We rent out robot cells and tooling, mostly for machine tending, to customers who run them hard and seldom clean them. We want a pneumatic three-jaw centric gripper, size 160, for round parts up to 30 kg. We need 600 a year.

1. The three jaws move together, 16 mm each, and centre a part within 0.05 mm from one grip to the next.
2. The supply is filtered air at 4 to 6.5 bar, nominally 6. The gripper opens fully at 4 bar, and closes with at least 7,000 N in total at 6 bar.
3. If the air fails, a part held from outside stays gripped with at least 1,700 N in total, for as long as it takes someone to come.
4. Customers fit their own fingers. Each jaw carries a moment of 180 N m, and 4,300 N along the gripper's axis.
5. Height is 125 mm at most from mounting face to finger face. With the jaws open, all fits in a 230 mm circle. Mass is 9 kg at most.
6. Robot side: three M8 bolts on a 149 mm circle, tightened from the jaw side, and two 6 H7 dowels on the same circle. Air comes through G1/8 fittings at the side, or M5 ports in the mounting face.
7. Finger side: two M10 holes a jaw, 32 mm apart, with 14 mm centring sleeves. The inner hole is 45 mm from the axis when closed.
8. It takes our 4 mm magnetic and 8 mm inductive switches. Switch points can be set with the fingers on.
9. It takes our sprung pusher (three 14 mm seats on a 101 mm circle) and dust covers held by M3 screws.
10. Protection is IP40.
11. Our workshop has hand tools and an arbor press, and reseals units between hires. Moving seals are standard sizes.
12. The price aim is €1,100 each, with all tooling paid off in the first year.

---

**What a hard hire asks in newtons**

A 30 kg part weighs 294 N. On oily steel fingers with friction of 0.1, a total grip of 7,000 N holds 700 N, which is 2.4 times the weight and leaves 1.4 g for the robot's accelerations. Hirers choose the fingers, so the jaw's moment matters as much as its force. At the 7,990 N worked out below, one jaw's third, 2,660 N, reaches 180 N m at about 67 mm above the finger face. Strength is worked out at 6.5 bar, with the springs at their strongest.

**One piston and three ramps**

Three radial cylinders would need a second mechanism to keep them in step, and its play would spoil the centring. One piston on the central axis, pulling a three-armed wedge, moves all jaws by geometry. Each arm ends in a sloping hook inside a T-slot in the jaw, so it drives both ways.

The ramp angle trades height for force. With a 130 mm bore and a 32 mm stem, 6 bar closes with 12,470 mm² × 0.6 = 7,480 N. The springs add 2,380 N.

- At 30 degrees from the axis the piston travels 27.7 mm instead of 19.1. That travel is needed twice, under the cylinder's ceiling and above the wedge, so the height grows by 17 mm to 128. The limit is 125.
- At 45 degrees, friction of 0.12 on ramp and guide leaves 0.67 N at the jaws for each newton at the piston. That is about 6,560 N, which is too little.
- At 40 degrees the factor is 0.81. The jaws close with 7,990 N, or 1,930 N on springs alone.

About 11 mm of hook height stays engaged at both ends of travel, and 3.7 mm of width bears on each side. At 6.5 bar with the springs fully compressed, each hook is pressed with 11,450 / 3 / 0.735 = 5,190 N on 108 mm², or 48 MPa. Wedge and jaws are 16MnCr5, case-hardened and ground on the working faces.

**Holding on without air**

A check valve that traps air would add no height, but the grip would then last only as long as worn seals stay tight. Springs do not leak. A single large spring round the stem would have to stop at the cylinder's ceiling, because the jaw slots and the wedge's room lie above it. Between the slots there is depth for pockets 15 mm higher. Six nested pairs therefore stand there, placed alike on all three sides so that they do not cock the piston.

Each pair gives about 8.4 N/mm: 2,380 N at 47 mm of compression, and 3,350 N fully open. At 4 bar the piston pushes with 13,270 × 0.4 = 5,310 N, so it still opens.

The pockets cost wall. Only about 1.8 mm is left between a pocket and the lowest guide groove of the jaw slot beside it, and that wall holds cylinder pressure. Neighbouring pockets are 0.95 mm apart, but have the same pressure on both sides.

**A cylinder that shares its height**

The stem's bronze bush sits in a boss that dips into a recess in the piston. The recess floor meets the boss as the open stop. A PTFE strip round the skirt is the second bearing, 46 mm from the bush when closed and 27 mm when open. The piston seal stays above the joint between housing and cover throughout the stroke.

One M12 screw joins piston and wedge. At 96 N m it clamps with about 96 / (0.17 × 0.012) = 47 kN, against a pull of 11.5 kN. A hardened washer spreads this over the aluminium.

**Guides for fingers we do not choose**

Each jaw runs on three trapezoid ribs a side. They overlap the housing by 5.25 mm each over at least 66 mm of length. A moment of 180 N m gives a peak flank pressure of 6M / (bL²) = 8 MPa, with b = 31.5 mm. A single ledge a side would see three times that. The jaw flanks are ground to suit the slot, which leaves 0.03 mm to each side.

**Bar stock, to suit the price and the mass**

Housing, cover and piston are 7075-T6, turned and milled, with hard anodising in the bore and guides. A steel housing alone would add about 4 kg and break the mass limit. A casting would save chips, but 600 units would have to pay for its tooling in one year. So the metal pieces, apart from the coiled springs, are cut from bar or sheet, and only the gasket needs a die. All three jaws are the same piece, although only two carry switch cams. O-rings, screws, pins, washer and magnet are catalogue parts.

**Air and switches**

Each G1/8 port meets an upright duct in the cylinder wall, which runs on to a plugged M5 port in the mounting face. Nothing inside needs a hose or a cable. The opening air reaches the underside of the piston by a flute down the cover's bore, past the guide strip and across the landing step.

A magnet in the piston works two 4 mm switches in round grooves. A window above the grooves lets them be changed on the robot. Two jaws carry a steel cam on an M5 spindle over an 8 mm switch. A screwdriver at the jaw's outer end moves the cam with the fingers on. Switch leads stay outside.

The cams hang only 0.5 mm below the jaws, in a track that stands open 0.8 mm high at the rim. Cams hanging 1.5 mm would need 1.8 mm there, and IP40 must keep out a 1 mm wire. The cams are 4.5 mm long, so that their ways end 0.5 mm inside the rim when the jaws open. With 6 mm cams the ways would overrun it by 1 mm. A glued pin closes the spindle hole of the jaw without a cam, and a plug of rubber cord fills each switch seat until a switch takes its place.

**Assembly, and the press it needs**

Stem seal, bush, pins and seat plugs go into the housing first, then the jaws, to 24.6 mm out from closed. The wedge drops in from above and draws them in, and the centre plate closes the top. The unit then stands jaws down on pegs. Spring guides and springs go in, and a press takes the piston home through 47 mm before the central screw is tightened. Gasket, cover, brackets and plugs follow.

Resealing runs the other way, but a bolted plate, not the press, must hold the piston before that screw is undone, because 2.4 kN stands behind it.

**Check against the brief**

- Stroke of 16 mm a jaw: met, 19.07 mm × tan 40° = 16 mm.
- Centring within 0.05 mm: to be tested; the stem's 0.06 mm of play in its bush must first be cut.
- Opening at 4 bar: met, 5,310 N against 3,350 N before seal friction.
- Closing force: 7,990 N calculated. Tall fingers tilt the jaws and add guide friction: 180 N m loads each guide end with 180 / 0.044 = 4,090 N, which takes 980 N a jaw, 590 N more than counted. About 6,200 N is left of the 7,000 N asked: missed. Bore or springs must grow, or the buyer be asked for a lower finger limit; then to be tested with fingers on.
- Grip without air: 1,930 N calculated, but about 1,500 N with such fingers, against 1,700 N: missed. Stronger springs or shorter fingers, and the springs' fatigue life, are to be worked out, then tested. At best, a hanging 30 kg part needs friction of 294 / 1,930 = 0.15 with nothing to spare, or 0.30 to hold twice its weight, so parts of that mass, oily or dry, need fingers that hold by shape. A part gripped from inside is released when the air fails, so each unit needs a piloted check valve, not in the model yet, for the G1/8 opening port, and the manual forbids gripping from inside without it. It holds only as long as worn seals stay tight, a time still to be tested, so nobody may go under the part. It also keeps air under the piston when the hose is off, so it needs a hand vent, to be opened before the cover is undone.
- 180 N m and 4,300 N a jaw: flank pressures are 8 MPa and 4,300 / (31.5 × 66) = 2 MPa; stress and fatigue, also in the 1.8 mm pocket wall, to be worked out; strength and wear to be tested.
- Height: met, 111 of 125 mm. Circle: met, 206 of 230 mm over the corners of the open jaws. Mass: met, about 7.3 of 9 kg as drawn.
- Robot, finger, air, switch and accessory interfaces: met as drawn, with bolts and dowels on 149 mm, M10 holes at 45 and 77 mm and pusher seats on 101 mm. Whether the inductive switches tell a cam from the jaw around it, which starts only 0.5 mm higher, is to be tested.
- IP40: met as drawn. At the rim the cam track leaves 77.3 - 76.5 = 0.8 mm under each jaw, too low for a 1 mm wire. With the jaws open the cam ways end 79.5 + 16 = 95.5 mm from the axis, inside the rim at 96. The pin and the plugs close the empty holes, and a seat whose switch is taken out needs its plug back. Dirty sites need the dust covers.
- Resealing: the moving seals are standard O-rings. If an arbor press slips while the central screw is out, the piston flies out, so the workshop needs a drilled plate on long M6 rods, still to be drawn. With the rods in the housing's cover threads, it holds the piston, lets it down and draws it home again. This is to be tested.
- Price: not costed; due before release, against €1,100 with tooling. Bar stock, one wedge for three jaws, identical jaws and catalogue parts serve it.

The misses and the open sums and tests hold up release.

design.py (build123d, millimetres) builds the pieces and their assembly, and ends with product, the parts list, where each made piece names the folder of its shop programs. Its other words: bodies: what moves as one, the first standing still; joins: how the copies of a body hold; joints: a tree, each at 0 in the pose drawn; holds_by: the pair that keeps a setting, or hand, or load; flexible: thin and springy; stops: copies that meet at the end of a range; couples: gears, screws, belts and cables; springs: their two ends; order: each copy with the way it comes from, and how far; show: about six seconds of the product at work; stands: false if it is held, hung or bolted down; mounted: what a wall, door or bench holds; in_place: wound, tied or threaded where it sits; yearly: how many are made in a year; spec: the ratings, loads, sizes and flows of such a product; aside: pushed off its place meanwhile; drives: what moves each axis; tools: tool points with their payload; tolerances: datums, sizes and fits that matter, by piece.

FILE: design.py
"""Pneumatic three-jaw centric gripper, size 160, 16 mm a jaw, with springs that keep an outside grip. Drawn closed."""
from math import cos, radians, sin, sqrt, tan

from build123d import *


# Heights run from the mounting face; angles about the central axis from +x.
JAW_ANGLES = (90, 210, 330)
SIDE_ANGLES = (30, 150, 270)

# Outside of the body
HEAD_D, BASE_D = 192, 164
SEAM_Z, HEAD_Z, LEDGE_Z, TOP_Z = 39, 66, 83, 110
LEDGE_R, WALL_R, WALL_CHAMFER = 83.5, 73, 3.5
RIM_CHAMFER, EDGE, EDGE_BREAK = 1, 0.5, 0.3
BOLT_R, MOUNT_D, SCALLOP_D = 74.5, 9, 15  # robot face: three M8 bolts on a 149 circle
PUSHER_R, PUSHER_D, PUSHER_DEPTH = 50.5, 14, 22  # seats for the optional sprung pusher
PUSHER_SEAT_D, PUSHER_SEAT_DEPTH = 21, 3
PLATE_D, PLATE_T, PLATE_FLAT_R, PLATE_Z = 75, 2.5, 35, 108
PLATE_RECESS_D, PLATE_SCREW_R = 76, 25.5
DUST_SPREAD, DUST_Z = 15, 95  # a thread each side of a jaw slot, for the optional dust covers
DUST_ANGLES = [jaw + way * DUST_SPREAD for jaw in JAW_ANGLES for way in (-1, 1)]

# Threads: (major diameter, pitch, tap drill); tapped holes: (thread, its depth, the drill's depth)
M3, M5, M6, M10, M12 = (3, 0.5, 2.5), (5, 0.8, 4.2), (6, 1, 5), (10, 1.5, 8.5), (12, 1.75, 10.2)
G1_8 = (9.728, 0.907, 8.8)  # ISO 228 G1/8
M3_CLEAR, M3_SINK = 3.4, 6.8
REAM_STOCK, REAM_ROOM = 0.2, 1
PLATE_TAP, DUST_TAP = (M3, 6.5, 8), (M3, 5, 7)

# Wedge-hook gearing
STROKE = 16
RAMP = 40  # from the axis
TRAVEL = STROKE / tan(radians(RAMP))
WEDGE_Z, WEDGE_TOP, WEDGE_REACH = 71.5, 88.5, 42
HOOK_R, HOOK_T, HOOK_W, WEB_W = 24, 7, 21, 10  # the pulling face meets the wedge's top at HOOK_R
HOOK_GROOVE, ARM_FILLET, ROOT_FILLET = 10, 7, 1
RAMP_PLAY, HOOK_ROOM, WEB_ROOM = 0.04, 0.3, 1.1  # on working faces, on free ones, and beside the web
MOUTH_R, MOUTH_Z = 18.5, 102.2  # a step in the jaw's nose blunts the lips and lets the hook drop in
LIP_FILLET, MOUTH_FILLET = 0.8, 2  # the roots of the lips and the corner of that step carry every grip
HOOK_CHAMFER = 0.7  # keeps the hook's edges off the roots of the lips
STEM_D, STEM_Z, STEM_PLAY, STEM_HOLE_D = 32, 29, 0.06, 32.3
STEM_TAP = (M12, 24, 30)
STEM_FILLET = 0.8  # under the arms; the gaps between them are cut down through it
STEM_TOP = WEDGE_Z - STEM_FILLET
PISTON_SCREW_L = 30  # 20 mm of it hold in the stem
BUSH_D, BUSH_L, BUSH_PRESS, BUSH_SUNK = 37, 10, 0.07, 0.2  # the press alone keeps the bush in, hot or cold
BUSH_BORE = 32.04  # as turned; pressing closes it to the stem's nominal size
WELL_D, WELL_Z, WELL_W, WELL_REACH, WELL_CORNER = 45, 71, 23, 49, 6.5  # the wedge's room

# Base jaws and their ribbed guides
JAW_W, JAW_Z, JAW_TOP = 27, 77.3, 111
JAW_NOSE, JAW_STEP, JAW_END, NOSE_TOP = 12, 35.6, 85.5, 107.7
SLOT_W, SLOT_Z = 27.5, 77
TRACK_W, TRACK_Z = 10.5, 76.5  # the switch cam's track in the slot's floor; the 0.8 it leaves under a jaw keeps out a 1 mm wire
RIB_Z, RIB_PITCH, RIB_COUNT, RIB_T, RIB_OUT, FLANK = 85.5, 7, 3, 3.1, 5.5, 14
RIB_HEIGHTS = [RIB_Z + k * RIB_PITCH for k in range(RIB_COUNT)]
FLANK_PLAY = 0.02  # ground to the measured slot; the anodising takes 0.012 of it, which leaves a jaw 0.03 to each side
UNDERCUT, UNDERCUT_W = 0.3, 2  # the ground flanks run out below the jaw's sides
UNDERCUT_HEIGHTS = [RIB_Z + (k - 0.5) * RIB_PITCH for k in range(RIB_COUNT + 1)]
FINGER_R, FINGER_PITCH = 45, 32
FINGER_HOLES = (FINGER_R, FINGER_R + FINGER_PITCH)
FINGER_TAP, SLEEVE_D, SLEEVE_DEPTH = (M10, 17, 19.5), 14, 4  # finger face: M10 with 14 H7 centring sleeves

# Cylinder, piston and springs
BORE_D, CEILING_Z, BOSS_D = 130, 67, 48
PISTON_D, SKIRT_D = 129.6, 128.8  # stem bush and guide ring keep both off the bore
RING_D, RING_W, RING_T, RING_GAP = 129.9, 9.8, 1.5, 4
RING_Z, RING_GROOVE_W = 12.5, 10  # groove for 10 x 1.5 guide strip
PISTON_Z, CROWN_Z, PISTON_TOP = 6, 39.5, 47.5
HUB_D, HUB_Z = 50, 34  # the recess whose floor is the open stop
BOSS_Z = HUB_Z + TRAVEL
BUSH_TOP = BOSS_Z + BUSH_SUNK + BUSH_L
CORD, GLAND_W, GLAND_DEPTH = 3, 3.9, 2.6  # moving air seals: 13% squeeze, 70% fill
PISTON_SEAL_D, PISTON_SEAL_Z, STEM_SEAL_Z = 124, 43.5, 67
LEAD_IN = (0.6, 1.5)  # across and along, where a seal passes
SCREW_SEAL, SCREW_GLAND_W, SCREW_GLAND_DEPTH = (15, 1.5), 2, 1.2  # two walls, as the pressure comes from either side
SCREW_GLAND_R = sum(SCREW_SEAL) / 2
WASHER_Z, PISTON_HOLE_D, PISTON_CBORE_D = 21.5, 12.5, 25
WASHER_BORE, WASHER_D, WASHER_T = 13, 24, 2.5  # spreads the screw's 47 kN over the aluminium
KEY_D, KEY_L, KEY_R, KEY_SUNK = 3, 8, 12, 4  # the pin that clocks the piston
KEY_SOCKET = (3.2, 5)
SPRING_R, SPRING_SPREAD, SPRING_POCKET_D = 46, 19, 29
SPRING_ANGLES = [side + way * SPRING_SPREAD for side in SIDE_ANGLES for way in (-1, 1)]
SPRING_Z, SPRING_FITTED, SPRING_FREE = 9.5, 71.5, 118.5  # six nested pairs give 2,380 N at these 47 mm
OUTER_SPRING, INNER_SPRING = (28.4, 3.2, 12), (20.3, 2.3, 17)  # outside, wire, active coils; both work from 600 to 850 MPa
SPRING_TOP = SPRING_Z + SPRING_FITTED
SEAT_D, SEAT_T = 28.8, 1  # steel flanges under both ends of each pair
MANDREL_D, MANDREL_NOSE, GUIDE_L, SEAT_L = 15.2, (1.5, 3), 45, 7  # carries the inner spring: long in the housing, short in the piston
POCKET_Z, POCKET_TOP = SPRING_Z - SEAT_T, SPRING_TOP + SEAT_T
MAGNET_D, MAGNET_T, MAGNET_Z, MAGNET_R, MAGNET_POCKET_D = 10, 2, 33, 62.1, 10.1

# Deep cover
FLOOR_Z, FLOOR_D, STOP_D = 5.7, 108, 114  # the floor slopes up to a step outside STOP_D, where the piston lands
FLOOR_FILLET, SKIRT_CHAMFER = 1.5, 1  # the floor bends at the wall with every stroke; the piston's edge clears the radius
VENT_W, VENT_Z, VENT_FILLET = 12, 5.2, 3  # the flute runs on across step and floor, and lets air under the landed piston
RELIEF_D, RELIEF_DEPTH = 116, 0.3
GASKET_BORE, GASKET_D, GASKET_T = 133, 155, 1.5
GASKET_SEAT_D, GASKET_Z = 160, 37.8  # squeezes the gasket by a fifth, with room to spread both ways
GASKET_ROOM = 0.4  # round pins, passages and notches
COVER_SCREW_R, COVER_SCREW_Z = 73, 7
COVER_SCREW_ANGLES = (15, 67, 113, 165, 195, 238, 302, 345)
COVER_TAP, COVER_HOLE_D, COVER_CBORE_D = (M6, 15, 18), 6.6, 11
DOWEL_ANGLES, DOWEL_D = (0, 180), 6  # two 6 H7 holes through the cover take the robot's dowels below and the housing's pins above
PIN_L, PIN_SUNK = 20, 10
PIN_SLOT_ANGLE, PIN_SLOT_L, PIN_SLOT_Z = DOWEL_ANGLES[1], 6.6, 28  # the first pin locates the cover; the second clocks it in a slot that points at the first

# Air
OPEN_ANGLE, CLOSE_ANGLE = PORT_ANGLES = (254, 286)
PORT_Z, PORT_R, PORT_FACE, PORT_TAP = 52, 81.6, 16, (G1_8, 7.5, 10.5)
DUCT_R, DUCT_D = 72, 4.2
FEED_D, FEED_R, FEED_Z, FEED_H = 25, 60.5, 66, 4  # channel into the spring room
CHANNEL_W, CHANNEL_Z = 6, 34  # channel into the room under the piston
BYPASS_R = 61.5  # a flute down the cover's bore leads it past the guide ring
PLUG_TAP = (M5, 8.5)
BASE_SEAT_D, BASE_SEAT_DEPTH = 8, 1.1  # robot face: M5 hose-free ports with seats for 5 x 1.5 O-rings
PURGE_ANGLE, PURGE_Z = JAW_ANGLES[0], 71.5
PURGE_DEPTH = HEAD_D / 2 - WELL_REACH + 1

# Places for the user's switches
NOTCH_ANGLE, NOTCH_W, NOTCH_R, NOTCH_CORNER, NOTCH_TOP = 47, 14, 73, 3.2, 86.5
C_SLOT_D, C_SLOT_R, C_SLOT_PITCH = 4.2, 71.6, 7  # C-slots for 4 mm magnetic switches
WINDOW_R, WINDOW_Z = 69.3, 61  # a 22 mm switch is laid in here and slid down its C-slot
SENSOR_ANGLES, SENSOR_R, SENSOR_HOLE_D = JAW_ANGLES[1:], 75, 8.5  # for M8 inductive switches
SENSOR_STOP_Z, SENSOR_EYE_D = 75.9, 7  # the barrel's rim stops on a shoulder, 0.9 under the cam and 5 under its spindle
SEAT_PLUG_L = 14  # fills a seat without a switch; 4 mm of it stand out below the head, for a pick
BRACKET_W, BRACKET_H, BRACKET_T, BRACKET_CORNER, BRACKET_ROOM = 26, 12, 5, 3.5, 0.2
BRACKET_R, BRACKET_Z, BRACKET_PITCH, BRACKET_TAP = 77, 52, 17, (M3, 6, 7.5)
CRADLE_D, CRADLE_DEPTH = 8, 1.2  # on an 8 mm barrel the bracket stands 0.55 off its seat
CAM_L, CAM_W, CAM_Z, CAM_TOP, SPINDLE_Z = 4.5, 9.6, 76.8, 87.3, 83.5
CAM_WAY, CAM_WAY_W, CAM_WAY_TOP, CAM_WAY_CORNER = (51, 79.5), 10, 87.6, 2.2  # ends 0.5 inside the rim when the jaws open
CAM_LEAD = 1.5  # as set, one cam signals open and the other closed this far before the jaw's end of stroke
CAM_PLACES = (SENSOR_R - STROKE + CAM_LEAD - CAM_L / 2, SENSOR_R - CAM_LEAD + CAM_L / 2)
CAM_STOP = CAM_L / 2 + CAM_WAY_CORNER - sqrt(CAM_WAY_CORNER ** 2 - (CAM_WAY_CORNER - (CAM_WAY_W - CAM_W) / 2) ** 2)
CAM_ENDS = (CAM_WAY[0] + CAM_STOP, CAM_WAY[1] - CAM_STOP)  # where the cam meets the corners of its way
SPINDLE_TIP, SPINDLE_THREAD_END, SPINDLE_END, SPINDLE_HOLE_D = 41, 79, 85.3, 5.1
JAW_PLUG_L = 10  # a pin closes the spindle hole of the jaw without a cam
JOURNAL_D, JOURNAL_HOLE_D, JOURNAL_FLOOR = 3.8, 4, 40.8
NECK_D, NECK_W, DRIVER_SLOT = 2, 4.1, (1, 1.2)
KEEPER_L, DOG_D, DOG_L, DOG_ROOM = 8, 4, 1.5, 0.05  # the set screw's dog stands free in the neck and keeps the spindle in
BRAKE_RING, BRAKE_R, BRAKE_GROOVE_W = (3.5, 1), 82.5, 1.4  # an O-ring, squeezed by a fifth, holds the spindle where it is set

UP = (Align.CENTER, Align.CENTER, Align.MIN)
DOWN = (Align.CENTER, Align.CENTER, Align.MAX)
OUTWARD = (Align.MIN, Align.CENTER)


def polar(r, angle, across=0):
    a = radians(angle)
    return r * cos(a) - across * sin(a), r * sin(a) + across * cos(a)


def ring(r, angles, z=0):
    """Places on a circle, their x pointing outward."""
    return [Rot(0, 0, a) * Pos(r, 0, z) for a in angles]


def under(r, angles, z=0):
    """The same on a face that looks down."""
    return [place * Rot(180, 0, 0) for place in ring(r, angles, z)]


def radial(r, angles, z):
    """The same on a face that looks outward."""
    return [place * Rot(0, 90, 0) for place in ring(r, angles, z)]


def blind(d, depth):
    Cylinder(d / 2, depth, align=DOWN, mode=Mode.SUBTRACT)


def sink(d, edge):
    Cone(d / 2, d / 2 + edge, edge, align=DOWN, mode=Mode.SUBTRACT)


def tapped(thread, depth, drilled):
    blind(thread[0], depth)
    blind(thread[2], drilled)


def reamed(d, depth):
    blind(d, depth)
    blind(d - REAM_STOCK, depth + REAM_ROOM)


def rib_half(y, play=0):
    """Half the height of a guide groove, y from the jaw's middle; less the play, of a rib."""
    return RIB_T / 2 - (y - (JAW_W + RIB_OUT) / 2) * tan(radians(FLANK)) - play


def guide_outline(width, bottom, top, play=0, undercut=0):
    """Section of a jaw or of its slot: three trapezoid ribs a side."""
    body, root, tip = width / 2, width / 2 - undercut, width / 2 + RIB_OUT
    ribs = [(y, z + way * rib_half(y, play)) for z in RIB_HEIGHTS for y, way in ((root, -1), (tip, -1), (tip, 1), (root, 1))]
    if undercut:
        low, high = UNDERCUT_HEIGHTS[0] - UNDERCUT_W / 2, UNDERCUT_HEIGHTS[-1] + UNDERCUT_W / 2
        ribs = [(body, low), (root, low), *ribs, (root, high), (body, high)]
    side = [(body, bottom), *ribs, (body, top)]
    return side + [(-y, z) for y, z in reversed(side)]


def ramp_r(offset, z):
    """Radius, at a height, of the ramp that lies so far outside the hook's pulling face."""
    return HOOK_R + offset / cos(radians(RAMP)) + (WEDGE_TOP - z) * tan(radians(RAMP))


def ramp_band(inner, outer, bottom, top):
    return [(ramp_r(offset, z), z) for offset, z in ((inner, bottom), (outer, bottom), (outer, top), (inner, top))]


def switch_notch(bottom, top):
    """Cuts the notch, and in its floor two C-slots for magnetic switches, from bottom to top."""
    with BuildSketch(*radial(NOTCH_R, [NOTCH_ANGLE], 0)) as notch:
        RectangleRounded(2 * NOTCH_TOP, NOTCH_W, NOTCH_CORNER)
    extrude(notch.sketch, HEAD_D / 2 - NOTCH_R, mode=Mode.SUBTRACT)
    with Locations(under(C_SLOT_R, [NOTCH_ANGLE], bottom)), GridLocations(0, C_SLOT_PITCH, 1, 2):
        blind(C_SLOT_D, top - bottom)


def open_slots(r, angles, width):
    """Round-ended slots from a circle out through the rim."""
    length = BASE_D / 2 - r
    with BuildSketch() as slots:
        with Locations(ring(r + length / 2, angles)):
            SlotCenterToCenter(length, width)
    return slots.sketch


def make_housing():
    head, base, bore, stem, bush = HEAD_D / 2, BASE_D / 2, BORE_D / 2, STEM_HOLE_D / 2, BUSH_D / 2
    with BuildPart() as housing:
        with BuildSketch(Plane.XZ):
            Polygon((bore + LEAD_IN[0], SEAM_Z), (base - EDGE, SEAM_Z), (base, SEAM_Z + EDGE), (base, HEAD_Z),
                    (head - RIM_CHAMFER, HEAD_Z), (head, HEAD_Z + RIM_CHAMFER), (head, TOP_Z - RIM_CHAMFER), (head - RIM_CHAMFER, TOP_Z),
                    (PLATE_RECESS_D / 2, TOP_Z), (PLATE_RECESS_D / 2, PLATE_Z), (WELL_D / 2, PLATE_Z), (WELL_D / 2, WELL_Z),
                    (stem + EDGE, WELL_Z), (stem, WELL_Z - EDGE), (stem, BUSH_TOP), (bush, BUSH_TOP), (bush, BOSS_Z + EDGE), (bush + EDGE, BOSS_Z),
                    (BOSS_D / 2, BOSS_Z), (BOSS_D / 2, CEILING_Z), (bore, CEILING_Z), (bore, SEAM_Z + LEAD_IN[1]), align=None)
            with Locations((STEM_D / 2, STEM_SEAL_Z)):
                Rectangle(2 * GLAND_DEPTH, GLAND_W, mode=Mode.SUBTRACT)
        revolve(axis=Axis.Z)

        # three sides: flat, ledge, wall and chamfer
        with BuildSketch(*[Plane.XZ.rotated((0, 0, a)) for a in SIDE_ANGLES]):
            Polygon((LEDGE_R, HEAD_Z), (head, HEAD_Z), (head, TOP_Z), (WALL_R - WALL_CHAMFER, TOP_Z),
                    (WALL_R, TOP_Z - WALL_CHAMFER), (WALL_R, LEDGE_Z), (LEDGE_R, LEDGE_Z), align=None)
        extrude(amount=head, both=True, mode=Mode.SUBTRACT)
        with Locations(ring(BOLT_R, SIDE_ANGLES, TOP_Z)):
            blind(SCALLOP_D, TOP_Z - LEDGE_Z)
            blind(MOUNT_D, TOP_Z)
        with Locations(ring(BOLT_R, SIDE_ANGLES, LEDGE_Z)):
            sink(MOUNT_D, EDGE_BREAK)

        # ribbed guides, and in their floors pockets for the wedge's arms and tracks for the cams
        with BuildSketch(*[Plane.YZ.rotated((0, 0, a)) for a in JAW_ANGLES]):
            Polygon(*guide_outline(SLOT_W, SLOT_Z, JAW_TOP), align=None)
        extrude(amount=HEAD_D, mode=Mode.SUBTRACT)
        with BuildSketch(Plane.XY.offset(WELL_Z)):
            with Locations(ring(0, JAW_ANGLES)):
                RectangleRounded(WELL_REACH, WELL_W, WELL_CORNER, align=OUTWARD)
        extrude(amount=SLOT_Z - WELL_Z, mode=Mode.SUBTRACT)
        with BuildSketch(Plane.XY.offset(TRACK_Z)):
            with Locations(ring(WEDGE_REACH, JAW_ANGLES)):
                Rectangle(head, TRACK_W, align=OUTWARD)
        extrude(amount=SLOT_Z - TRACK_Z, mode=Mode.SUBTRACT)
        with Locations(radial(head, DUST_ANGLES, DUST_Z)):
            tapped(*DUST_TAP)

        # top face
        with Locations(ring(PUSHER_R, SIDE_ANGLES, TOP_Z)):
            blind(PUSHER_D, PUSHER_DEPTH)
            blind(PUSHER_SEAT_D, PUSHER_SEAT_DEPTH)
            sink(PUSHER_SEAT_D, EDGE)
        with Locations(ring(PLATE_SCREW_R, SIDE_ANGLES, PLATE_Z)):
            tapped(*PLATE_TAP)

        # underside
        with Locations(under(SPRING_R, SPRING_ANGLES, CEILING_Z)):
            blind(SPRING_POCKET_D, POCKET_TOP - CEILING_Z)
            sink(SPRING_POCKET_D, EDGE)
        with Locations(under(COVER_SCREW_R, COVER_SCREW_ANGLES, SEAM_Z)):
            tapped(*COVER_TAP)
        with Locations(under(BOLT_R, DOWEL_ANGLES, SEAM_Z)):
            reamed(DOWEL_D, PIN_SUNK)
            sink(DOWEL_D, EDGE)

        # air ports and passages
        with Locations(radial(PORT_R, PORT_ANGLES, PORT_Z)):
            Box(PORT_FACE, 2 * PORT_FACE, 1, align=UP, mode=Mode.SUBTRACT)  # flat for the fitting's seal
            tapped(*PORT_TAP)
        for angle, top in ((OPEN_ANGLE, PORT_Z), (CLOSE_ANGLE, FEED_Z + FEED_H)):
            with Locations(under(DUCT_R, [angle], SEAM_Z)):
                blind(DUCT_D, top - SEAM_Z)
        with BuildSketch(Plane.XY.offset(FEED_Z)):
            SlotArc(Edge.make_line(polar(SPRING_R, SPRING_ANGLES[-1]), polar(FEED_R, CLOSE_ANGLE)), FEED_D)
        extrude(amount=FEED_H, mode=Mode.SUBTRACT)
        with Locations(radial(head, [PURGE_ANGLE], PURGE_Z)):
            tapped(*PLUG_TAP, PURGE_DEPTH)

        # places for switches
        switch_notch(SEAM_Z, HEAD_Z)
        with BuildSketch(*radial(WINDOW_R, [NOTCH_ANGLE], (WINDOW_Z + NOTCH_TOP) / 2)):
            RectangleRounded(NOTCH_TOP - WINDOW_Z, NOTCH_W, NOTCH_CORNER)
        extrude(amount=NOTCH_R - WINDOW_R, mode=Mode.SUBTRACT)
        extrude(Pos(0, 0, SEAM_Z) * open_slots(SENSOR_R, SENSOR_ANGLES, SENSOR_HOLE_D), HEAD_Z - SEAM_Z, mode=Mode.SUBTRACT)
        with Locations(under(SENSOR_R, SENSOR_ANGLES, HEAD_Z)):
            blind(SENSOR_HOLE_D, SENSOR_STOP_Z - HEAD_Z)
            blind(SENSOR_EYE_D, SLOT_Z - HEAD_Z)
        with BuildSketch(*radial(BRACKET_R, SENSOR_ANGLES, BRACKET_Z)):
            RectangleRounded(BRACKET_H + 2 * BRACKET_ROOM, BRACKET_W + 2 * BRACKET_ROOM, BRACKET_CORNER + BRACKET_ROOM)
        extrude(amount=2 * BRACKET_T, mode=Mode.SUBTRACT)
        with Locations(radial(BRACKET_R, SENSOR_ANGLES, BRACKET_Z)), GridLocations(0, BRACKET_PITCH, 1, 2):
            tapped(*BRACKET_TAP)
    return housing.part


def air_flute():
    """Down the cover's bore and along its floor to the middle, with rounded corners."""
    with BuildPart() as flute:
        with BuildSketch(*ring(BYPASS_R / 2, [OPEN_ANGLE], VENT_Z)):
            SlotCenterToCenter(BYPASS_R, VENT_W)
        extrude(amount=SEAM_Z - VENT_Z)
        fillet(flute.faces().sort_by(Axis.Z)[0].edges(), VENT_FILLET)
    return flute.part


def make_cover():
    base, cavity = BASE_D / 2, BORE_D / 2
    with BuildPart() as cover:
        with BuildSketch(Plane.XZ) as section:
            Polygon((0, RELIEF_DEPTH), (RELIEF_D / 2, RELIEF_DEPTH), (RELIEF_D / 2, 0), (base - RIM_CHAMFER, 0), (base, RIM_CHAMFER),
                    (base, SEAM_Z - EDGE), (base - EDGE, SEAM_Z), (GASKET_SEAT_D / 2, SEAM_Z), (GASKET_SEAT_D / 2, GASKET_Z),
                    (cavity + LEAD_IN[0], GASKET_Z), (cavity, GASKET_Z - LEAD_IN[1]), (cavity, PISTON_Z), (STOP_D / 2, PISTON_Z),
                    (FLOOR_D / 2, FLOOR_Z), (0, FLOOR_Z), align=None)
            fillet(section.vertices().sort_by_distance((cavity, PISTON_Z, 0))[0], FLOOR_FILLET)
        revolve(axis=Axis.Z)
        with Locations(under(BOLT_R, SIDE_ANGLES)):
            blind(MOUNT_D, SEAM_Z)
        with Locations(under(BOLT_R, DOWEL_ANGLES)):
            blind(DOWEL_D, SEAM_Z)
        with BuildSketch(*ring(BOLT_R, [PIN_SLOT_ANGLE], PIN_SLOT_Z)):
            SlotOverall(PIN_SLOT_L, DOWEL_D)
        extrude(amount=GASKET_Z - PIN_SLOT_Z, mode=Mode.SUBTRACT)
        gasket_seat = cover.faces().filter_by(Plane.XY).filter_by_position(Axis.Z, GASKET_Z - EDGE, GASKET_Z + EDGE)[0]
        chamfer(gasket_seat.inner_wires().sort_by_distance((*polar(BOLT_R, PIN_SLOT_ANGLE), GASKET_Z))[0].edges(), EDGE)
        with Locations(under(BOLT_R, DOWEL_ANGLES) + ring(BOLT_R, DOWEL_ANGLES[:1], GASKET_Z)):
            sink(DOWEL_D, EDGE)
        with Locations(under(COVER_SCREW_R, COVER_SCREW_ANGLES)):
            blind(COVER_HOLE_D, SEAM_Z)
            blind(COVER_CBORE_D, COVER_SCREW_Z)

        # hose-free ports, and the way under the piston
        with Locations(under(DUCT_R, PORT_ANGLES)):
            tapped(*PLUG_TAP, SEAM_Z)
            blind(BASE_SEAT_D, BASE_SEAT_DEPTH)
        with BuildSketch(Plane.XY.offset(CHANNEL_Z)):
            SlotCenterPoint(polar(cavity, OPEN_ANGLE), polar(DUCT_R, OPEN_ANGLE), CHANNEL_W)
        extrude(amount=SEAM_Z - CHANNEL_Z, mode=Mode.SUBTRACT)
        add(air_flute(), mode=Mode.SUBTRACT)

        switch_notch(0, SEAM_Z)
        extrude(open_slots(SENSOR_R, SENSOR_ANGLES, SENSOR_HOLE_D), SEAM_Z, mode=Mode.SUBTRACT)
    return cover.part


def make_gasket():
    with BuildPart() as gasket:
        with BuildSketch():
            Circle(GASKET_D / 2)
            Circle(GASKET_BORE / 2, mode=Mode.SUBTRACT)
            with Locations(ring(DUCT_R, PORT_ANGLES)):
                Circle(DUCT_D / 2 + GASKET_ROOM, mode=Mode.SUBTRACT)
            for r, angles, width in ((COVER_SCREW_R, COVER_SCREW_ANGLES, COVER_HOLE_D), (BOLT_R, DOWEL_ANGLES, DOWEL_D + GASKET_ROOM),
                                     (BOLT_R, SIDE_ANGLES + SENSOR_ANGLES, MOUNT_D + 2 * GASKET_ROOM)):
                with Locations(ring(r, angles)):
                    Circle(width / 2, mode=Mode.SUBTRACT)
                    Rectangle(MOUNT_D, width, align=OUTWARD, mode=Mode.SUBTRACT)
            with Locations(ring(C_SLOT_R - C_SLOT_D / 2, [NOTCH_ANGLE])):
                Rectangle(NOTCH_W, NOTCH_W + 2 * GASKET_ROOM, align=OUTWARD, mode=Mode.SUBTRACT)
        extrude(amount=GASKET_T)
    return gasket.part


def make_piston():
    crown, skirt, stem = PISTON_D / 2, SKIRT_D / 2, STEM_D / 2
    with BuildPart() as piston:
        with BuildSketch(Plane.XZ):
            Polygon((0, PISTON_Z), (skirt - SKIRT_CHAMFER, PISTON_Z), (skirt, PISTON_Z + SKIRT_CHAMFER), (skirt, CROWN_Z), (crown, CROWN_Z),
                    (crown, PISTON_TOP - EDGE), (crown - EDGE, PISTON_TOP), (HUB_D / 2, PISTON_TOP), (HUB_D / 2, HUB_Z),
                    (stem + EDGE, HUB_Z), (stem, HUB_Z - EDGE), (stem, STEM_Z), (0, STEM_Z), align=None)
            with Locations((BORE_D / 2, PISTON_SEAL_Z)):
                Rectangle(2 * GLAND_DEPTH, GLAND_W, mode=Mode.SUBTRACT)
            with Locations((RING_D / 2, RING_Z)):
                Rectangle(2 * RING_T, RING_GROOVE_W, mode=Mode.SUBTRACT)
            with Locations((SCREW_GLAND_R, STEM_Z)):
                Rectangle(SCREW_GLAND_W, 2 * SCREW_GLAND_DEPTH, mode=Mode.SUBTRACT)
        revolve(axis=Axis.Z)
        with Locations((0, 0, STEM_Z)):
            blind(PISTON_HOLE_D, STEM_Z)
        with Locations((0, 0, WASHER_Z)):
            blind(PISTON_CBORE_D, WASHER_Z)
        with Locations((KEY_R, 0, STEM_Z)):
            reamed(KEY_D, KEY_SUNK)
            sink(KEY_D, EDGE_BREAK)
        with Locations(ring(SPRING_R, SPRING_ANGLES, PISTON_TOP)):
            blind(SPRING_POCKET_D, PISTON_TOP - POCKET_Z)
            sink(SPRING_POCKET_D, EDGE)
        with Locations(radial(MAGNET_R, [NOTCH_ANGLE], MAGNET_Z)):
            Cylinder(MAGNET_POCKET_D / 2, 2 * MAGNET_T, align=UP, mode=Mode.SUBTRACT)
    return piston.part


def make_stem_bush():
    bore, outside = BUSH_BORE / 2, (BUSH_D + BUSH_PRESS) / 2
    with BuildPart() as bush:
        Cylinder(outside, BUSH_L, align=DOWN)
        Hole(bore)
        chamfer(bush.faces().sort_by(Axis.Z)[-1].edges(), EDGE)
    return bush.part


def make_wedge():
    stem = (STEM_D - STEM_PLAY) / 2
    arms = [Plane.XZ.rotated((0, 0, a)) for a in JAW_ANGLES]
    with BuildPart() as wedge:
        with BuildSketch(Plane.XY.offset(STEM_TOP)) as star:
            with Locations(ring(0, JAW_ANGLES)):
                Rectangle(WEDGE_REACH, HOOK_W, align=OUTWARD)
            fillet(star.vertices().sort_by_distance((0, 0, 0))[:3], ARM_FILLET)
            chamfer(star.vertices().sort_by_distance((0, 0, 0))[-6:], RIM_CHAMFER)  # lead-in for the hooks
        extrude(amount=WEDGE_TOP - STEM_TOP)
        with BuildSketch(Plane.XZ):  # the arms' underside, rounded into the stem
            with Locations((stem, WEDGE_Z)):
                RectangleRounded(WEDGE_REACH, HOOK_T, STEM_FILLET, align=(Align.MIN, Align.MAX))
        revolve(axis=Axis.Z, mode=Mode.SUBTRACT)

        # the outer ramps push the jaws open; the grooves behind them pull the jaws shut
        with BuildSketch(*arms):
            Polygon(*ramp_band(HOOK_T, WEDGE_REACH, WEDGE_Z, WEDGE_TOP), align=None)
        extrude(amount=HOOK_W, both=True, mode=Mode.SUBTRACT)
        for place in ring(HOOK_R, JAW_ANGLES, WEDGE_TOP):
            with BuildSketch(place * Rot(0, -RAMP, 0) * Pos(-HOOK_GROOVE / 2, 0, HOOK_GROOVE)):
                with GridLocations(0, WEB_W + HOOK_W / 2, 1, 2):
                    RectangleRounded(HOOK_GROOVE, HOOK_W / 2, ROOT_FILLET)
            extrude(amount=-WEDGE_REACH, mode=Mode.SUBTRACT)
        middle = (WEDGE_Z + WEDGE_TOP) / 2
        hook_edges = [(*polar(ramp_r(0, middle), a, way * HOOK_W / 2), middle) for a in JAW_ANGLES for way in (-1, 1)]
        chamfer([wedge.edges().sort_by_distance(point)[0] for point in hook_edges], HOOK_CHAMFER)

        with BuildSketch(Plane.XZ):
            Polygon((0, STEM_Z), (stem - LEAD_IN[0], STEM_Z), (stem, STEM_Z + LEAD_IN[1]), (stem, STEM_TOP), (0, STEM_TOP), align=None)
        revolve(axis=Axis.Z)
        with Locations(under(0, [0], STEM_Z)):
            tapped(*STEM_TAP)
        with Locations(under(KEY_R, [0], STEM_Z)):
            blind(*KEY_SOCKET)
            sink(KEY_SOCKET[0], EDGE)
    return wedge.part


def make_base_jaw():
    with BuildPart() as jaw:
        with BuildSketch(Plane.YZ.offset(JAW_NOSE)):
            Polygon(*guide_outline(JAW_W, JAW_Z, JAW_TOP, FLANK_PLAY, UNDERCUT), align=None)
        extrude(amount=JAW_END - JAW_NOSE)
        with BuildSketch() as plan:  # lead-in at both ends of the ribs
            with Locations((JAW_NOSE, 0)):
                Rectangle(JAW_END - JAW_NOSE, JAW_W + 2 * RIB_OUT, align=OUTWARD)
            chamfer(plan.vertices(), RIM_CHAMFER)
        extrude(amount=JAW_TOP, mode=Mode.INTERSECT)
        for r, z in ((JAW_STEP, NOSE_TOP), (MOUTH_R, MOUTH_Z)):  # the nose runs under the centre plate, and steps down again to the T-slot's mouth
            with Locations((0, 0, z)):
                Box(2 * r, 2 * JAW_W, JAW_TOP - z, align=UP, mode=Mode.SUBTRACT)
        fillet(jaw.edges().sort_by_distance((MOUTH_R, 0, MOUTH_Z))[0], MOUTH_FILLET)
        chamfer(jaw.faces().sort_by(Axis.Z)[-1].edges(), EDGE_BREAK)

        # sloping T-slot: room for the hook, for its web, and for the arm behind the lips
        wide, narrow = HOOK_W / 2 + HOOK_ROOM, WEB_W / 2 + WEB_ROOM
        for inner, outer, half in ((-RAMP_PLAY, HOOK_T + RAMP_PLAY, wide), (-HOOK_GROOVE, 0, narrow), (-3 * HOOK_GROOVE, HOOK_ROOM - HOOK_GROOVE, wide)):
            with BuildSketch(Plane.XZ):
                Polygon(*ramp_band(inner, outer, SLOT_Z, JAW_TOP), align=None)
            extrude(amount=half, both=True, mode=Mode.SUBTRACT)
        fillet([jaw.edges().sort_by_distance((HOOK_R, way * wide, WEDGE_TOP))[0] for way in (-1, 1)], LIP_FILLET)

        with Locations([(r, 0, JAW_TOP) for r in FINGER_HOLES]):
            tapped(*FINGER_TAP)
            blind(SLEEVE_D, SLEEVE_DEPTH)
            sink(SLEEVE_D, EDGE)

        # way for the switch cam, bearings for its spindle, and the set screw's thread under the inner finger hole
        with BuildSketch(Plane.XY.offset(JAW_Z)):
            with Locations((CAM_WAY[0], 0)):
                RectangleRounded(CAM_WAY[1] - CAM_WAY[0], CAM_WAY_W, CAM_WAY_CORNER, align=OUTWARD)
        extrude(amount=CAM_WAY_TOP - JAW_Z, mode=Mode.SUBTRACT)
        with Locations(radial(JAW_END, [0], SPINDLE_Z)):
            blind(SPINDLE_HOLE_D, JAW_END - CAM_WAY[1] + CAM_WAY_CORNER)
            blind(JOURNAL_HOLE_D, JAW_END - JOURNAL_FLOOR)
            sink(SPINDLE_HOLE_D, EDGE)
        with Locations((FINGER_R, 0, JAW_TOP)):
            tapped(M6, JAW_TOP - SPINDLE_Z - JOURNAL_HOLE_D / 2, JAW_TOP - SPINDLE_Z)
    return jaw.part


def make_centre_plate():
    with BuildPart() as plate:
        with BuildSketch():
            Circle(PLATE_D / 2)
            with Locations(ring(PLATE_FLAT_R, JAW_ANGLES)):
                Rectangle(JAW_W, PLATE_D, align=OUTWARD, mode=Mode.SUBTRACT)
        extrude(amount=PLATE_T)
        with Locations(ring(PLATE_SCREW_R, SIDE_ANGLES, PLATE_T)):
            CounterSinkHole(M3_CLEAR / 2, M3_SINK / 2, counter_sink_angle=90)
    return plate.part


def make_sensor_bracket():
    with BuildPart() as bracket:
        with BuildSketch():
            RectangleRounded(BRACKET_H, BRACKET_W, BRACKET_CORNER)
        extrude(amount=BRACKET_T)
        with Locations((0, 0, CRADLE_DEPTH - CRADLE_D / 2)):
            Cylinder(CRADLE_D / 2, BRACKET_H, rotation=(0, 90, 0), mode=Mode.SUBTRACT)
        with Locations((0, 0, BRACKET_T)), GridLocations(0, BRACKET_PITCH, 1, 2):
            CounterSinkHole(M3_CLEAR / 2, M3_SINK / 2, counter_sink_angle=90)
    return bracket.part


def make_switch_cam():
    with BuildPart() as cam:
        with Locations((SPINDLE_Z - (CAM_Z + CAM_TOP) / 2, 0)):
            Box(CAM_TOP - CAM_Z, CAM_W, CAM_L)
        chamfer(cam.edges().filter_by(Axis.Z), EDGE)
        Hole(M5[0] / 2)
    return cam.part


def make_cam_spindle():
    """Along z from its tip: journal with a neck for the set screw, M5 thread, groove for the brake ring, slotted end."""
    shoulder, length = CAM_WAY[0] - SPINDLE_TIP, SPINDLE_END - SPINDLE_TIP
    journal, body = JOURNAL_D / 2, M5[0] / 2
    with BuildPart() as spindle:
        with BuildSketch(Plane.XZ):
            Polygon((0, 0), (journal - EDGE, 0), (journal, EDGE), (journal, shoulder), (body, shoulder + body - journal),
                    (body, length), (0, length), align=None)
            with Locations((journal, FINGER_R - SPINDLE_TIP)):
                Rectangle(JOURNAL_D - NECK_D, NECK_W, mode=Mode.SUBTRACT)
            with Locations((body, BRAKE_R - SPINDLE_TIP)):
                Rectangle(M5[0] - BRAKE_RING[0], BRAKE_GROOVE_W, mode=Mode.SUBTRACT)
        revolve(axis=Axis.Z)
        with Locations((0, 0, length)):
            Box(2 * M5[0], *DRIVER_SLOT, align=DOWN, mode=Mode.SUBTRACT)
    return spindle.part


def coil(outside, wire):
    with BuildPart() as spring:
        Cylinder(outside / 2, SPRING_FITTED, align=UP)
        Hole(outside / 2 - wire)
    return spring.part


def make_outer_spring():
    return coil(*OUTER_SPRING[:2])


def make_inner_spring():
    return coil(*INNER_SPRING[:2])


def mandrel(length):
    """A flange for both springs of a pair, and a pin with a tapered nose inside the inner one."""
    flange, pin = SEAT_D / 2, MANDREL_D / 2
    with BuildPart() as seat:
        with BuildSketch(Plane.XZ):
            Polygon((0, 0), (flange, 0), (flange, SEAT_T), (pin, SEAT_T), (pin, length - MANDREL_NOSE[1]),
                    (pin - MANDREL_NOSE[0], length), (0, length), align=None)
        revolve(axis=Axis.Z)
    return seat.part


def make_spring_guide():
    return mandrel(GUIDE_L)


def make_spring_seat():
    return mandrel(SEAT_L)


def hexagon(key, z):
    with BuildSketch(Plane.XY.offset(z)) as socket:
        RegularPolygon(key / 2, 6, major_radius=False)
    return socket.sketch


def make_cap_screw(d, length, head, key):
    with BuildPart() as screw:
        Cylinder(head / 2, d, align=UP)
        Cylinder(d / 2, length, align=DOWN)
        ends = screw.edges().filter_by(GeomType.CIRCLE).sort_by(Axis.Z)
        chamfer([ends[0], ends[-1]], EDGE)
        extrude(hexagon(key, d), -d / 2, mode=Mode.SUBTRACT)
    return screw.part


def make_sunk_screw(length, d=3, head=6.72, key=2):
    with BuildPart() as screw:
        Cone(d / 2, head / 2, (head - d) / 2, align=DOWN)
        Cylinder(d / 2, length, align=DOWN)
        extrude(hexagon(key, 0), -0.4 * d, mode=Mode.SUBTRACT)
    return screw.part


def make_set_screw(d, length):
    with BuildPart() as screw:
        Cylinder(d / 2, length, align=DOWN)
        chamfer(screw.edges().sort_by(Axis.Z)[0], 0.12 * d)
        extrude(hexagon(d / 2, 0), -0.4 * length, mode=Mode.SUBTRACT)
    return screw.part


def make_dog_screw():
    with BuildPart() as screw:
        Cylinder(M6[0] / 2, KEEPER_L - DOG_L, align=DOWN)
        chamfer(screw.edges().filter_by(GeomType.CIRCLE), EDGE)
        Cylinder(DOG_D / 2, KEEPER_L, align=DOWN)
        extrude(hexagon(M6[0] / 2, 0), -0.4 * KEEPER_L, mode=Mode.SUBTRACT)
    return screw.part


def make_guide_ring():
    with BuildPart() as band:
        Cylinder(RING_D / 2, RING_W)
        Hole(RING_D / 2 - RING_T)
        with Locations((RING_D / 2, 0)):
            Box(4 * RING_T, RING_GAP, RING_W, mode=Mode.SUBTRACT)
    return band.part


def make_washer():
    with BuildPart() as washer:
        Cylinder(WASHER_D / 2, WASHER_T, align=UP)
        Hole(WASHER_BORE / 2)
    return washer.part


def make_pin(d, length):
    with BuildPart() as pin:
        Cylinder(d / 2, length, align=UP)
        chamfer(pin.edges().filter_by(GeomType.CIRCLE), d / 10)
    return pin.part


def make_magnet():
    with BuildPart() as magnet:
        Cylinder(MAGNET_D / 2, MAGNET_T, align=UP)
    return magnet.part


def make_seat_plug():
    with BuildPart() as plug:
        Cylinder(SENSOR_HOLE_D / 2, SEAT_PLUG_L, align=UP)
    return plug.part


def make_o_ring(bore, cord):
    with BuildPart() as seal:
        Torus((bore + cord) / 2, cord / 2)
    return seal.part

if __name__ == "__main__":
    jaw, bracket = make_base_jaw(), make_sensor_bracket()
    outer_spring, inner_spring = make_outer_spring(), make_inner_spring()
    cam, spindle, cover_pin = make_switch_cam(), make_cam_spindle(), make_pin(DOWEL_D, PIN_L)
    cover_screw, plate_screw, bracket_screw = make_cap_screw(6, 45, 10, 5), make_sunk_screw(8), make_sunk_screw(10)
    plug, keeper, brake = make_set_screw(5, 5), make_dog_screw(), make_o_ring(*BRAKE_RING)
    spring_guide, spring_seat, seat_plug = make_spring_guide(), make_spring_seat(), make_seat_plug()
    bracket_faces = radial(BRACKET_R + BRACKET_T, SENSOR_ANGLES, BRACKET_Z)
    assembly = Compound(children=[
        Location() * make_housing(),  # Housing-1
        Location() * make_cover(),  # Cover-1
        Pos(0, 0, GASKET_Z) * make_gasket(),  # Gasket-1
        Location() * make_piston(),  # Piston-1
        Location() * make_wedge(),  # Wedge-1
        *[place * jaw for place in ring(0, JAW_ANGLES)],  # Base jaw
        Pos(0, 0, PLATE_Z) * make_centre_plate(),  # Centre plate-1
        *[place * outer_spring for place in ring(SPRING_R, SPRING_ANGLES, SPRING_Z)],  # Outer spring
        *[place * inner_spring for place in ring(SPRING_R, SPRING_ANGLES, SPRING_Z)],  # Inner spring
        *[place * spring_guide for place in under(SPRING_R, SPRING_ANGLES, POCKET_TOP)],  # Spring guide
        *[place * spring_seat for place in ring(SPRING_R, SPRING_ANGLES, POCKET_Z)],  # Spring seat
        Pos(0, 0, BUSH_TOP) * make_stem_bush(),  # Stem bush-1
        Pos(0, 0, RING_Z) * make_guide_ring(),  # Guide ring-1
        *[place * bracket for place in radial(BRACKET_R, SENSOR_ANGLES, BRACKET_Z)],  # Sensor bracket
        *[place * seat_plug for place in under(SENSOR_R, SENSOR_ANGLES, SENSOR_STOP_Z)],  # Seat plug
        radial(SPINDLE_END - JAW_PLUG_L, JAW_ANGLES[:1], SPINDLE_Z)[0] * make_pin(M5[0], JAW_PLUG_L),  # Jaw plug-1
        *[radial(r, [a], SPINDLE_Z)[0] * cam for r, a in zip(CAM_PLACES, SENSOR_ANGLES)],  # Switch cam
        *[place * spindle for place in radial(SPINDLE_TIP, SENSOR_ANGLES, SPINDLE_Z)],  # Cam spindle
        *[place * brake for place in radial(BRAKE_R, SENSOR_ANGLES, SPINDLE_Z)],  # Brake ring
        *[place * keeper for place in ring(FINGER_R, JAW_ANGLES, SPINDLE_Z + NECK_D / 2 + DOG_ROOM + KEEPER_L)],  # Set screw
        Pos(0, 0, PISTON_SEAL_Z) * make_o_ring(PISTON_SEAL_D, CORD),  # Piston seal-1
        Pos(0, 0, STEM_SEAL_Z) * make_o_ring(STEM_D, CORD),  # Stem seal-1
        Pos(0, 0, STEM_Z - SCREW_GLAND_DEPTH / 2) * make_o_ring(*SCREW_SEAL),  # Hub seal-1
        under(0, [0], WASHER_Z)[0] * make_washer(),  # Piston washer-1
        under(0, [0], WASHER_Z - WASHER_T)[0] * make_cap_screw(12, PISTON_SCREW_L, 18, 10),  # Piston screw-1
        Pos(KEY_R, 0, STEM_Z - KEY_SUNK) * make_pin(KEY_D, KEY_L),  # Piston pin-1
        radial(MAGNET_R, [NOTCH_ANGLE], MAGNET_Z)[0] * make_magnet(),  # Magnet-1
        *[place * cover_pin for place in under(BOLT_R, DOWEL_ANGLES, SEAM_Z + PIN_SUNK)],  # Cover pin
        *[place * cover_screw for place in under(COVER_SCREW_R, COVER_SCREW_ANGLES, COVER_SCREW_Z)],  # Cover screw
        *[place * plate_screw for place in ring(PLATE_SCREW_R, SIDE_ANGLES, PLATE_Z + PLATE_T)],  # Plate screw
        *[place * Pos(0, way * BRACKET_PITCH / 2) * bracket_screw for place in bracket_faces for way in (-1, 1)],  # Bracket screw
        *[place * plug for place in under(DUCT_R, PORT_ANGLES, BASE_SEAT_DEPTH + EDGE) + radial(HEAD_D / 2 - EDGE, [PURGE_ANGLE], PURGE_Z)],  # Port plug
    ])


def copies(name, count):
    return [f"{name}-{k + 1}" for k in range(count)]


def outward(angle, length=1):
    return [*polar(length, angle), 0]


def put(names, way, travel):
    return {"put": [names] if isinstance(names, str) else names, "from": way, "travel": travel}


ABOVE, BELOW = [0, 0, 1], [0, 0, -1]
JAWS = list(enumerate(JAW_ANGLES, 1))
SENSORS = list(enumerate(SENSOR_ANGLES, 1))
CAM_SETS = {k + 1: [f"Switch cam-{k}", f"Cam spindle-{k}", f"Brake ring-{k}"] for k, _ in SENSORS}
JAW_SETS = {k: [f"Base jaw-{k}", f"Set screw-{k}", *CAM_SETS.get(k, ["Jaw plug-1"])] for k, _ in JAWS}
CAM_RANGES = {k: [end - place for end in CAM_ENDS] for k, place in enumerate(CAM_PLACES, 1)}
CAM_FEED = -M5[1] / 360  # mm a degree of the spindle
HOOK_ENTRY = 24.6  # with the jaws this far out, within 1 mm, the wedge's hooks drop into their mouths

# Air, 4 to 6.5 bar from the user's 5/2 valve: one port feeds the room under the piston (open), the other the spring room (close).
# At 6 bar the piston pulls with 7,480 N and the springs with 2,380 N. The 40 degree ramps, at 68% efficiency (friction near 0.12),
# make 7,990 N of that at the jaws, and 1,930 N without air. Opening takes 3,350 N; 4 bar give 5,310 N.
PISTON_NEWTONS, PEAK_NEWTONS, OPENING_NEWTONS = 7480, 8100, 7960  # air alone: closing at 6 and at 6.5 bar, opening at 6 bar
SPRINGS_SHUT, SPRINGS_OPEN = 2380, 3350
JAW_SHARE = 0.68 * TRAVEL / STROKE / len(JAWS)  # newtons at each jaw for one at the piston
GRIP_NEWTONS = round(JAW_SHARE * (PISTON_NEWTONS + SPRINGS_SHUT), -1)
PEAK_GRIP_NEWTONS = round(JAW_SHARE * (PEAK_NEWTONS + SPRINGS_OPEN), -1)
SPREAD_NEWTONS = round(JAW_SHARE * (OPENING_NEWTONS - SPRINGS_OPEN), -1)
FINGER_POINT = [*polar(FINGER_R + FINGER_PITCH / 2, JAW_ANGLES[0]), JAW_TOP]
GRIP_POINT = [*FINGER_POINT[:2], JAW_TOP + 67]  # the grip at 6 bar here is a jaw's rated 180 N m; the guides are sized for the peak's 207

product = {
    "name": "Pneumatic three-jaw centric gripper, size 160, spring-closed",
    "yearly": 600,
    "pieces": {
        "Housing": {"folder": "housing", "material": "aluminium 7075-T6", "finish": "#bdb994 anodised aluminium"},
        "Cover": {"folder": "cover", "material": "aluminium 7075-T6", "finish": "#8f918c anodised aluminium"},
        "Gasket": {"folder": "gasket", "material": "rubber NBR", "finish": "black rubber"},
        "Piston": {"folder": "piston", "material": "aluminium 7075-T6", "finish": "anodised aluminium"},
        "Wedge": {"folder": "wedge", "material": "case-hardening steel 16MnCr5", "finish": "steel"},
        "Base jaw": {"folder": "base_jaw", "material": "case-hardening steel 16MnCr5", "finish": "blackened steel"},
        "Centre plate": {"folder": "centre_plate", "material": "stainless steel 304", "finish": "stainless steel"},
        "Outer spring": {"folder": "outer_spring", "material": "spring steel", "finish": "steel"},
        "Inner spring": {"folder": "inner_spring", "material": "spring steel", "finish": "steel"},
        "Spring guide": {"folder": "spring_guide", "material": "free-cutting steel 11SMnPb30", "finish": "blackened steel"},
        "Spring seat": {"folder": "spring_seat", "material": "free-cutting steel 11SMnPb30", "finish": "blackened steel"},
        "Stem bush": {"folder": "stem_bush", "material": "phosphor bronze", "finish": "bronze"},
        "Sensor bracket": {"folder": "sensor_bracket", "material": "aluminium 6061-T6", "finish": "black anodised aluminium"},
        "Switch cam": {"folder": "switch_cam", "material": "free-cutting steel 11SMnPb30", "finish": "blackened steel",
                       "threads": [{"male": False, "d": M5[0], "pitch": M5[1], "from": [0, 0, CAM_L / 2], "to": [0, 0, -CAM_L / 2]}]},
        "Cam spindle": {"folder": "cam_spindle", "material": "free-cutting steel 11SMnPb30", "finish": "blackened steel",
                        "threads": [{"male": True, "d": M5[0], "pitch": M5[1], "from": [0, 0, CAM_WAY[0] - SPINDLE_TIP], "to": [0, 0, SPINDLE_THREAD_END - SPINDLE_TIP]}]},
        "Set screw": {"bought": "dog point set screw ISO 4028 M6 x 8", "material": "stainless steel 304", "finish": "stainless steel",
                      "threads": [{"male": True, "d": M6[0], "pitch": M6[1], "from": [0, 0, 0], "to": [0, 0, DOG_L - KEEPER_L]}]},
        "Brake ring": {"bought": "ORING 3.5x1", "material": "rubber NBR"},
        "Seat plug": {"bought": f"NBR round cord 9, cut {SEAT_PLUG_L} long", "material": "rubber NBR", "finish": "black rubber"},  # drawn as squeezed into its seat
        "Jaw plug": {"bought": f"ISO2338 5x{JAW_PLUG_L}"},
        "Guide ring": {"bought": "filled PTFE guide strip 10 x 1.5, cut for a 130 bore", "material": "PTFE", "finish": "brown plastic", "flexible": True},
        "Piston seal": {"bought": "ORING 124x3", "material": "rubber NBR"},
        "Stem seal": {"bought": "ORING 32x3", "material": "rubber NBR"},
        "Hub seal": {"bought": "ORING 15x1.5", "material": "rubber NBR"},
        "Piston washer": {"bought": "ISO7089 M12"},  # 300 HV
        "Piston screw": {"bought": f"ISO4762 M12x{PISTON_SCREW_L}"},  # 12.9, 96 N m
        "Piston pin": {"bought": "ISO2338 3x8"},
        "Magnet": {"bought": "MAGNET 10x2"},
        "Cover pin": {"bought": "ISO2338 6x20"},
        "Cover screw": {"bought": "ISO4762 M6x45"},  # 12.9, 10 N m
        "Plate screw": {"bought": "ISO10642 M3x8", "finish": "stainless steel"},
        "Bracket screw": {"bought": "ISO10642 M3x10"},
        "Port plug": {"bought": "ISO4026 M5x5"},
    },
    "bodies": {
        "housing": ["Housing-1", "Cover-1"],
        "piston": ["Piston-1", "Wedge-1", "Piston seal-1", "Hub seal-1", "Piston washer-1", "Piston screw-1", "Piston pin-1", "Magnet-1",
                   "Guide ring-1", *copies("Spring seat", 6)],
        **{f"jaw {k}": JAW_SETS[k][:2] for k, _ in JAWS},
        "jaw 1": JAW_SETS[1],  # with the plug in its spindle hole
        **{f"spindle {k}": [f"Cam spindle-{k}", f"Brake ring-{k}"] for k, _ in SENSORS},
        **{f"cam {k}": [f"Switch cam-{k}"] for k, _ in SENSORS},
    },
    "joins": [["Magnet-1", "Piston-1", "glue"], ["Piston pin-1", "Piston-1", "press"], ["Stem bush-1", "Housing-1", "press"],
              *[[seat, "Piston-1", "glue"] for seat in copies("Spring seat", 6)],  # so that they stay in when the piston is turned over
              ["Jaw plug-1", "Base jaw-1", "glue"],
              *[[part, "Housing-1", "press"] for part in copies("Cover pin", 2) + copies("Seat plug", 2)]],
    "tolerances": {
        "Housing": {"features": [{"at": [BUSH_D / 2, 0, BUSH_TOP - BUSH_L / 2], "size": "H7"}]},
        "Stem bush": {"features": [{"at": [(BUSH_D + BUSH_PRESS) / 2, 0, -BUSH_L / 2], "size": "js7"},
                                   {"at": [BUSH_BORE / 2, 0, -BUSH_L / 2], "size": "JS7"}]},
    },
    "joints": [
        {"name": "piston", "type": "slide", "on": "housing", "moves": "piston", "at": [0, 0, STEM_SEAL_Z], "axis": ABOVE, "range": [0, TRAVEL]},
        *[{"name": f"jaw {k}", "type": "slide", "on": "housing", "moves": f"jaw {k}", "at": [*polar(FINGER_R, a), RIB_HEIGHTS[1]],
           "axis": outward(a), "range": [0, STROKE]} for k, a in JAWS],
        # a switch point is set with a screwdriver at the jaw's end, with the fingers on and gripping
        *[{"name": f"spindle {k}", "type": "hinge", "on": f"jaw {k + 1}", "moves": f"spindle {k}", "at": [*polar(SPINDLE_END, a), SPINDLE_Z],
           "axis": outward(a), "range": sorted(end / CAM_FEED for end in CAM_RANGES[k]),
           "holds_by": [f"Brake ring-{k}", f"Base jaw-{k + 1}"]} for k, a in SENSORS],
        *[{"name": f"cam {k}", "type": "slide", "on": f"jaw {k + 1}", "moves": f"cam {k}", "at": [*polar(CAM_PLACES[k - 1], a), SPINDLE_Z],
           "axis": outward(a), "range": CAM_RANGES[k]} for k, a in SENSORS],
    ],
    "couples": [
        *[{"follows": f"jaw {k}", "drive": "piston", "ratio": STROKE / TRAVEL, "between": [f"Base jaw-{k}", "Wedge-1"]} for k, _ in JAWS],
        *[{"follows": f"cam {k}", "drive": f"spindle {k}", "ratio": CAM_FEED, "between": [f"Switch cam-{k}", f"Cam spindle-{k}"]} for k, _ in SENSORS],
    ],
    "stops": [{"joint": "piston", "at": 0, "between": ["Piston-1", "Cover-1"]},
              {"joint": "piston", "at": TRAVEL, "between": ["Piston-1", "Housing-1"]},
              *[{"joint": f"cam {k}", "at": end, "between": [f"Switch cam-{k}", f"Base jaw-{k + 1}"]} for k, _ in SENSORS for end in CAM_RANGES[k]]],
    "springs": [{"copy": f"{name}-{k}", "from": ["piston", [*polar(SPRING_R, a), SPRING_Z]], "to": ["housing", [*polar(SPRING_R, a), SPRING_TOP]]}
                for name in ("Outer spring", "Inner spring") for k, a in enumerate(SPRING_ANGLES, 1)],
    "drives": [{"joint": "piston", "by": ["Housing-1", "Piston-1"], "rated": PISTON_NEWTONS, "peak": 8100, "speed": 48}],
    "tools": [{"on": "Base jaw-1", "at": FINGER_POINT, "payload_kg": 30}],
    "order": [
        put("Housing-1", ABOVE, 10),
        put("Stem seal-1", BELOW, 35),
        put("Stem bush-1", BELOW, 30),
        put(copies("Cover pin", 2), BELOW, 15),
        put(copies("Seat plug", 2), BELOW, 40),
        {"group": "plain jaw", "steps": [{"put": ["Base jaw-1"]}, put("Set screw-1", ABOVE, 32), put("Jaw plug-1", outward(JAW_ANGLES[0]), 12)]},
        put("@plain jaw", outward(JAW_ANGLES[0]), 90),
        *[step for k, a in SENSORS for step in (
            {"group": f"spindle {k}", "steps": [{"put": [f"Cam spindle-{k}"]}, put(f"Brake ring-{k}", outward(a), 6)]},
            {"group": f"cam jaw {k}", "steps": [{"put": [f"Base jaw-{k + 1}"]}, put(f"Switch cam-{k}", BELOW, 14),
                                                put(f"@spindle {k}", outward(a), 48), put(f"Set screw-{k + 1}", ABOVE, 32)]},
            put(f"@cam jaw {k}", outward(a), 90))],
        # the wedge drops until its hooks land on the jaws' lips, and from there draws the jaws in as in any closing stroke
        {**put("Wedge-1", ABOVE, 85), "aside": {copy: outward(a, HOOK_ENTRY) for k, a in JAWS for copy in JAW_SETS[k]}},
        put("Centre plate-1", ABOVE, 10),
        put(copies("Plate screw", 3), ABOVE, 12),
        # from here it stands jaws down, on pegs in the finger holes, which keep the jaws shut and so hold the wedge
        put(copies("Spring guide", 6), BELOW, 50),
        put(copies("Inner spring", 6), BELOW, 50),
        put(copies("Outer spring", 6), BELOW, 125),
        {"group": "piston", "steps": [{"put": ["Piston-1"]}, put("Piston pin-1", ABOVE, 26), put("Hub seal-1", ABOVE, 24),
                                      put(copies("Spring seat", 6), ABOVE, 45), put("Magnet-1", outward(NOTCH_ANGLE), 10),
                                      put("Piston seal-1", ABOVE, 10), {"put": ["Guide ring-1"], "in_place": "wound"}]},
        # a press takes the piston home through the springs' 47 mm, and holds their 2.4 kN until the screw is in;
        # for resealing, a drilled plate on M6 rods in the cover's threads holds them instead
        put("@piston", BELOW, 95),
        put("Piston washer-1", BELOW, 20),
        put("Piston screw-1", BELOW, 50),
        put("Gasket-1", BELOW, 40),
        put("Cover-1", BELOW, 40),
        put(copies("Cover screw", 8), BELOW, 55),
        *[step for k, a in SENSORS for step in (
            put(f"Sensor bracket-{k}", outward(a), 25), put([f"Bracket screw-{2 * k - 1}", f"Bracket screw-{2 * k}"], outward(a), 28))],
        put(copies("Port plug", 2), BELOW, 10),
        put("Port plug-3", outward(PURGE_ANGLE), 10),
    ],
    "show": [{"move": {"piston": TRAVEL}, "seconds": 1.6}, {"move": {"piston": TRAVEL / 3}, "seconds": 1},
             {"move": {"piston": TRAVEL / 3}, "seconds": 0.8}, {"move": {"piston": TRAVEL}, "seconds": 1.4}, {"move": {"piston": 0}, "seconds": 1.2}],
    "stands": False,
    "mounted": ["Cover-1"],
    "spec": {
        "size": [None, None, JAW_TOP], "grams": 8000, "ip": 40,
        "mates": [["Housing-1", "G1/8"], ["Cover-1", "PCD 149"], ["Base jaw-1", "M10"]],
        # one piston works all three jaws at once: inward (negative) with air and springs together, outward with air against the springs
        "work": [{"drive": "piston", "by": "fluid", "out": f"jaw {k}", "travel": way * STROKE, "newtons": way * newtons, "rated": rated}
                 for way, newtons, rated in ((-1, GRIP_NEWTONS, PISTON_NEWTONS + SPRINGS_SHUT), (1, SPREAD_NEWTONS, OPENING_NEWTONS)) for k, _ in JAWS],
        "loads": [{"in": "Housing-1", "bar": 6.5}, {"in": "Cover-1", "bar": 6.5},
                  {"on": "Base jaw-1", "newtons": 4300, "way": ABOVE, "at": FINGER_POINT},
                  {"on": "Base jaw-1", "newtons": PEAK_GRIP_NEWTONS, "way": outward(JAW_ANGLES[0]), "at": GRIP_POINT},
                  {"on": "Base jaw-1", "newtons": PEAK_GRIP_NEWTONS, "way": outward(JAW_ANGLES[0] + 90), "at": GRIP_POINT}],
        "flows": [{"of": "air", "bar": 6, "in": [*polar(PORT_R - 2, OPEN_ANGLE), PORT_Z], "out": [0, 0, PISTON_Z]},
                  {"of": "air", "bar": 6, "in": [*polar(PORT_R - 2, CLOSE_ANGLE), PORT_Z], "out": [*polar(SPRING_R, JAW_ANGLES[0]), BOSS_Z]}],
    },
}
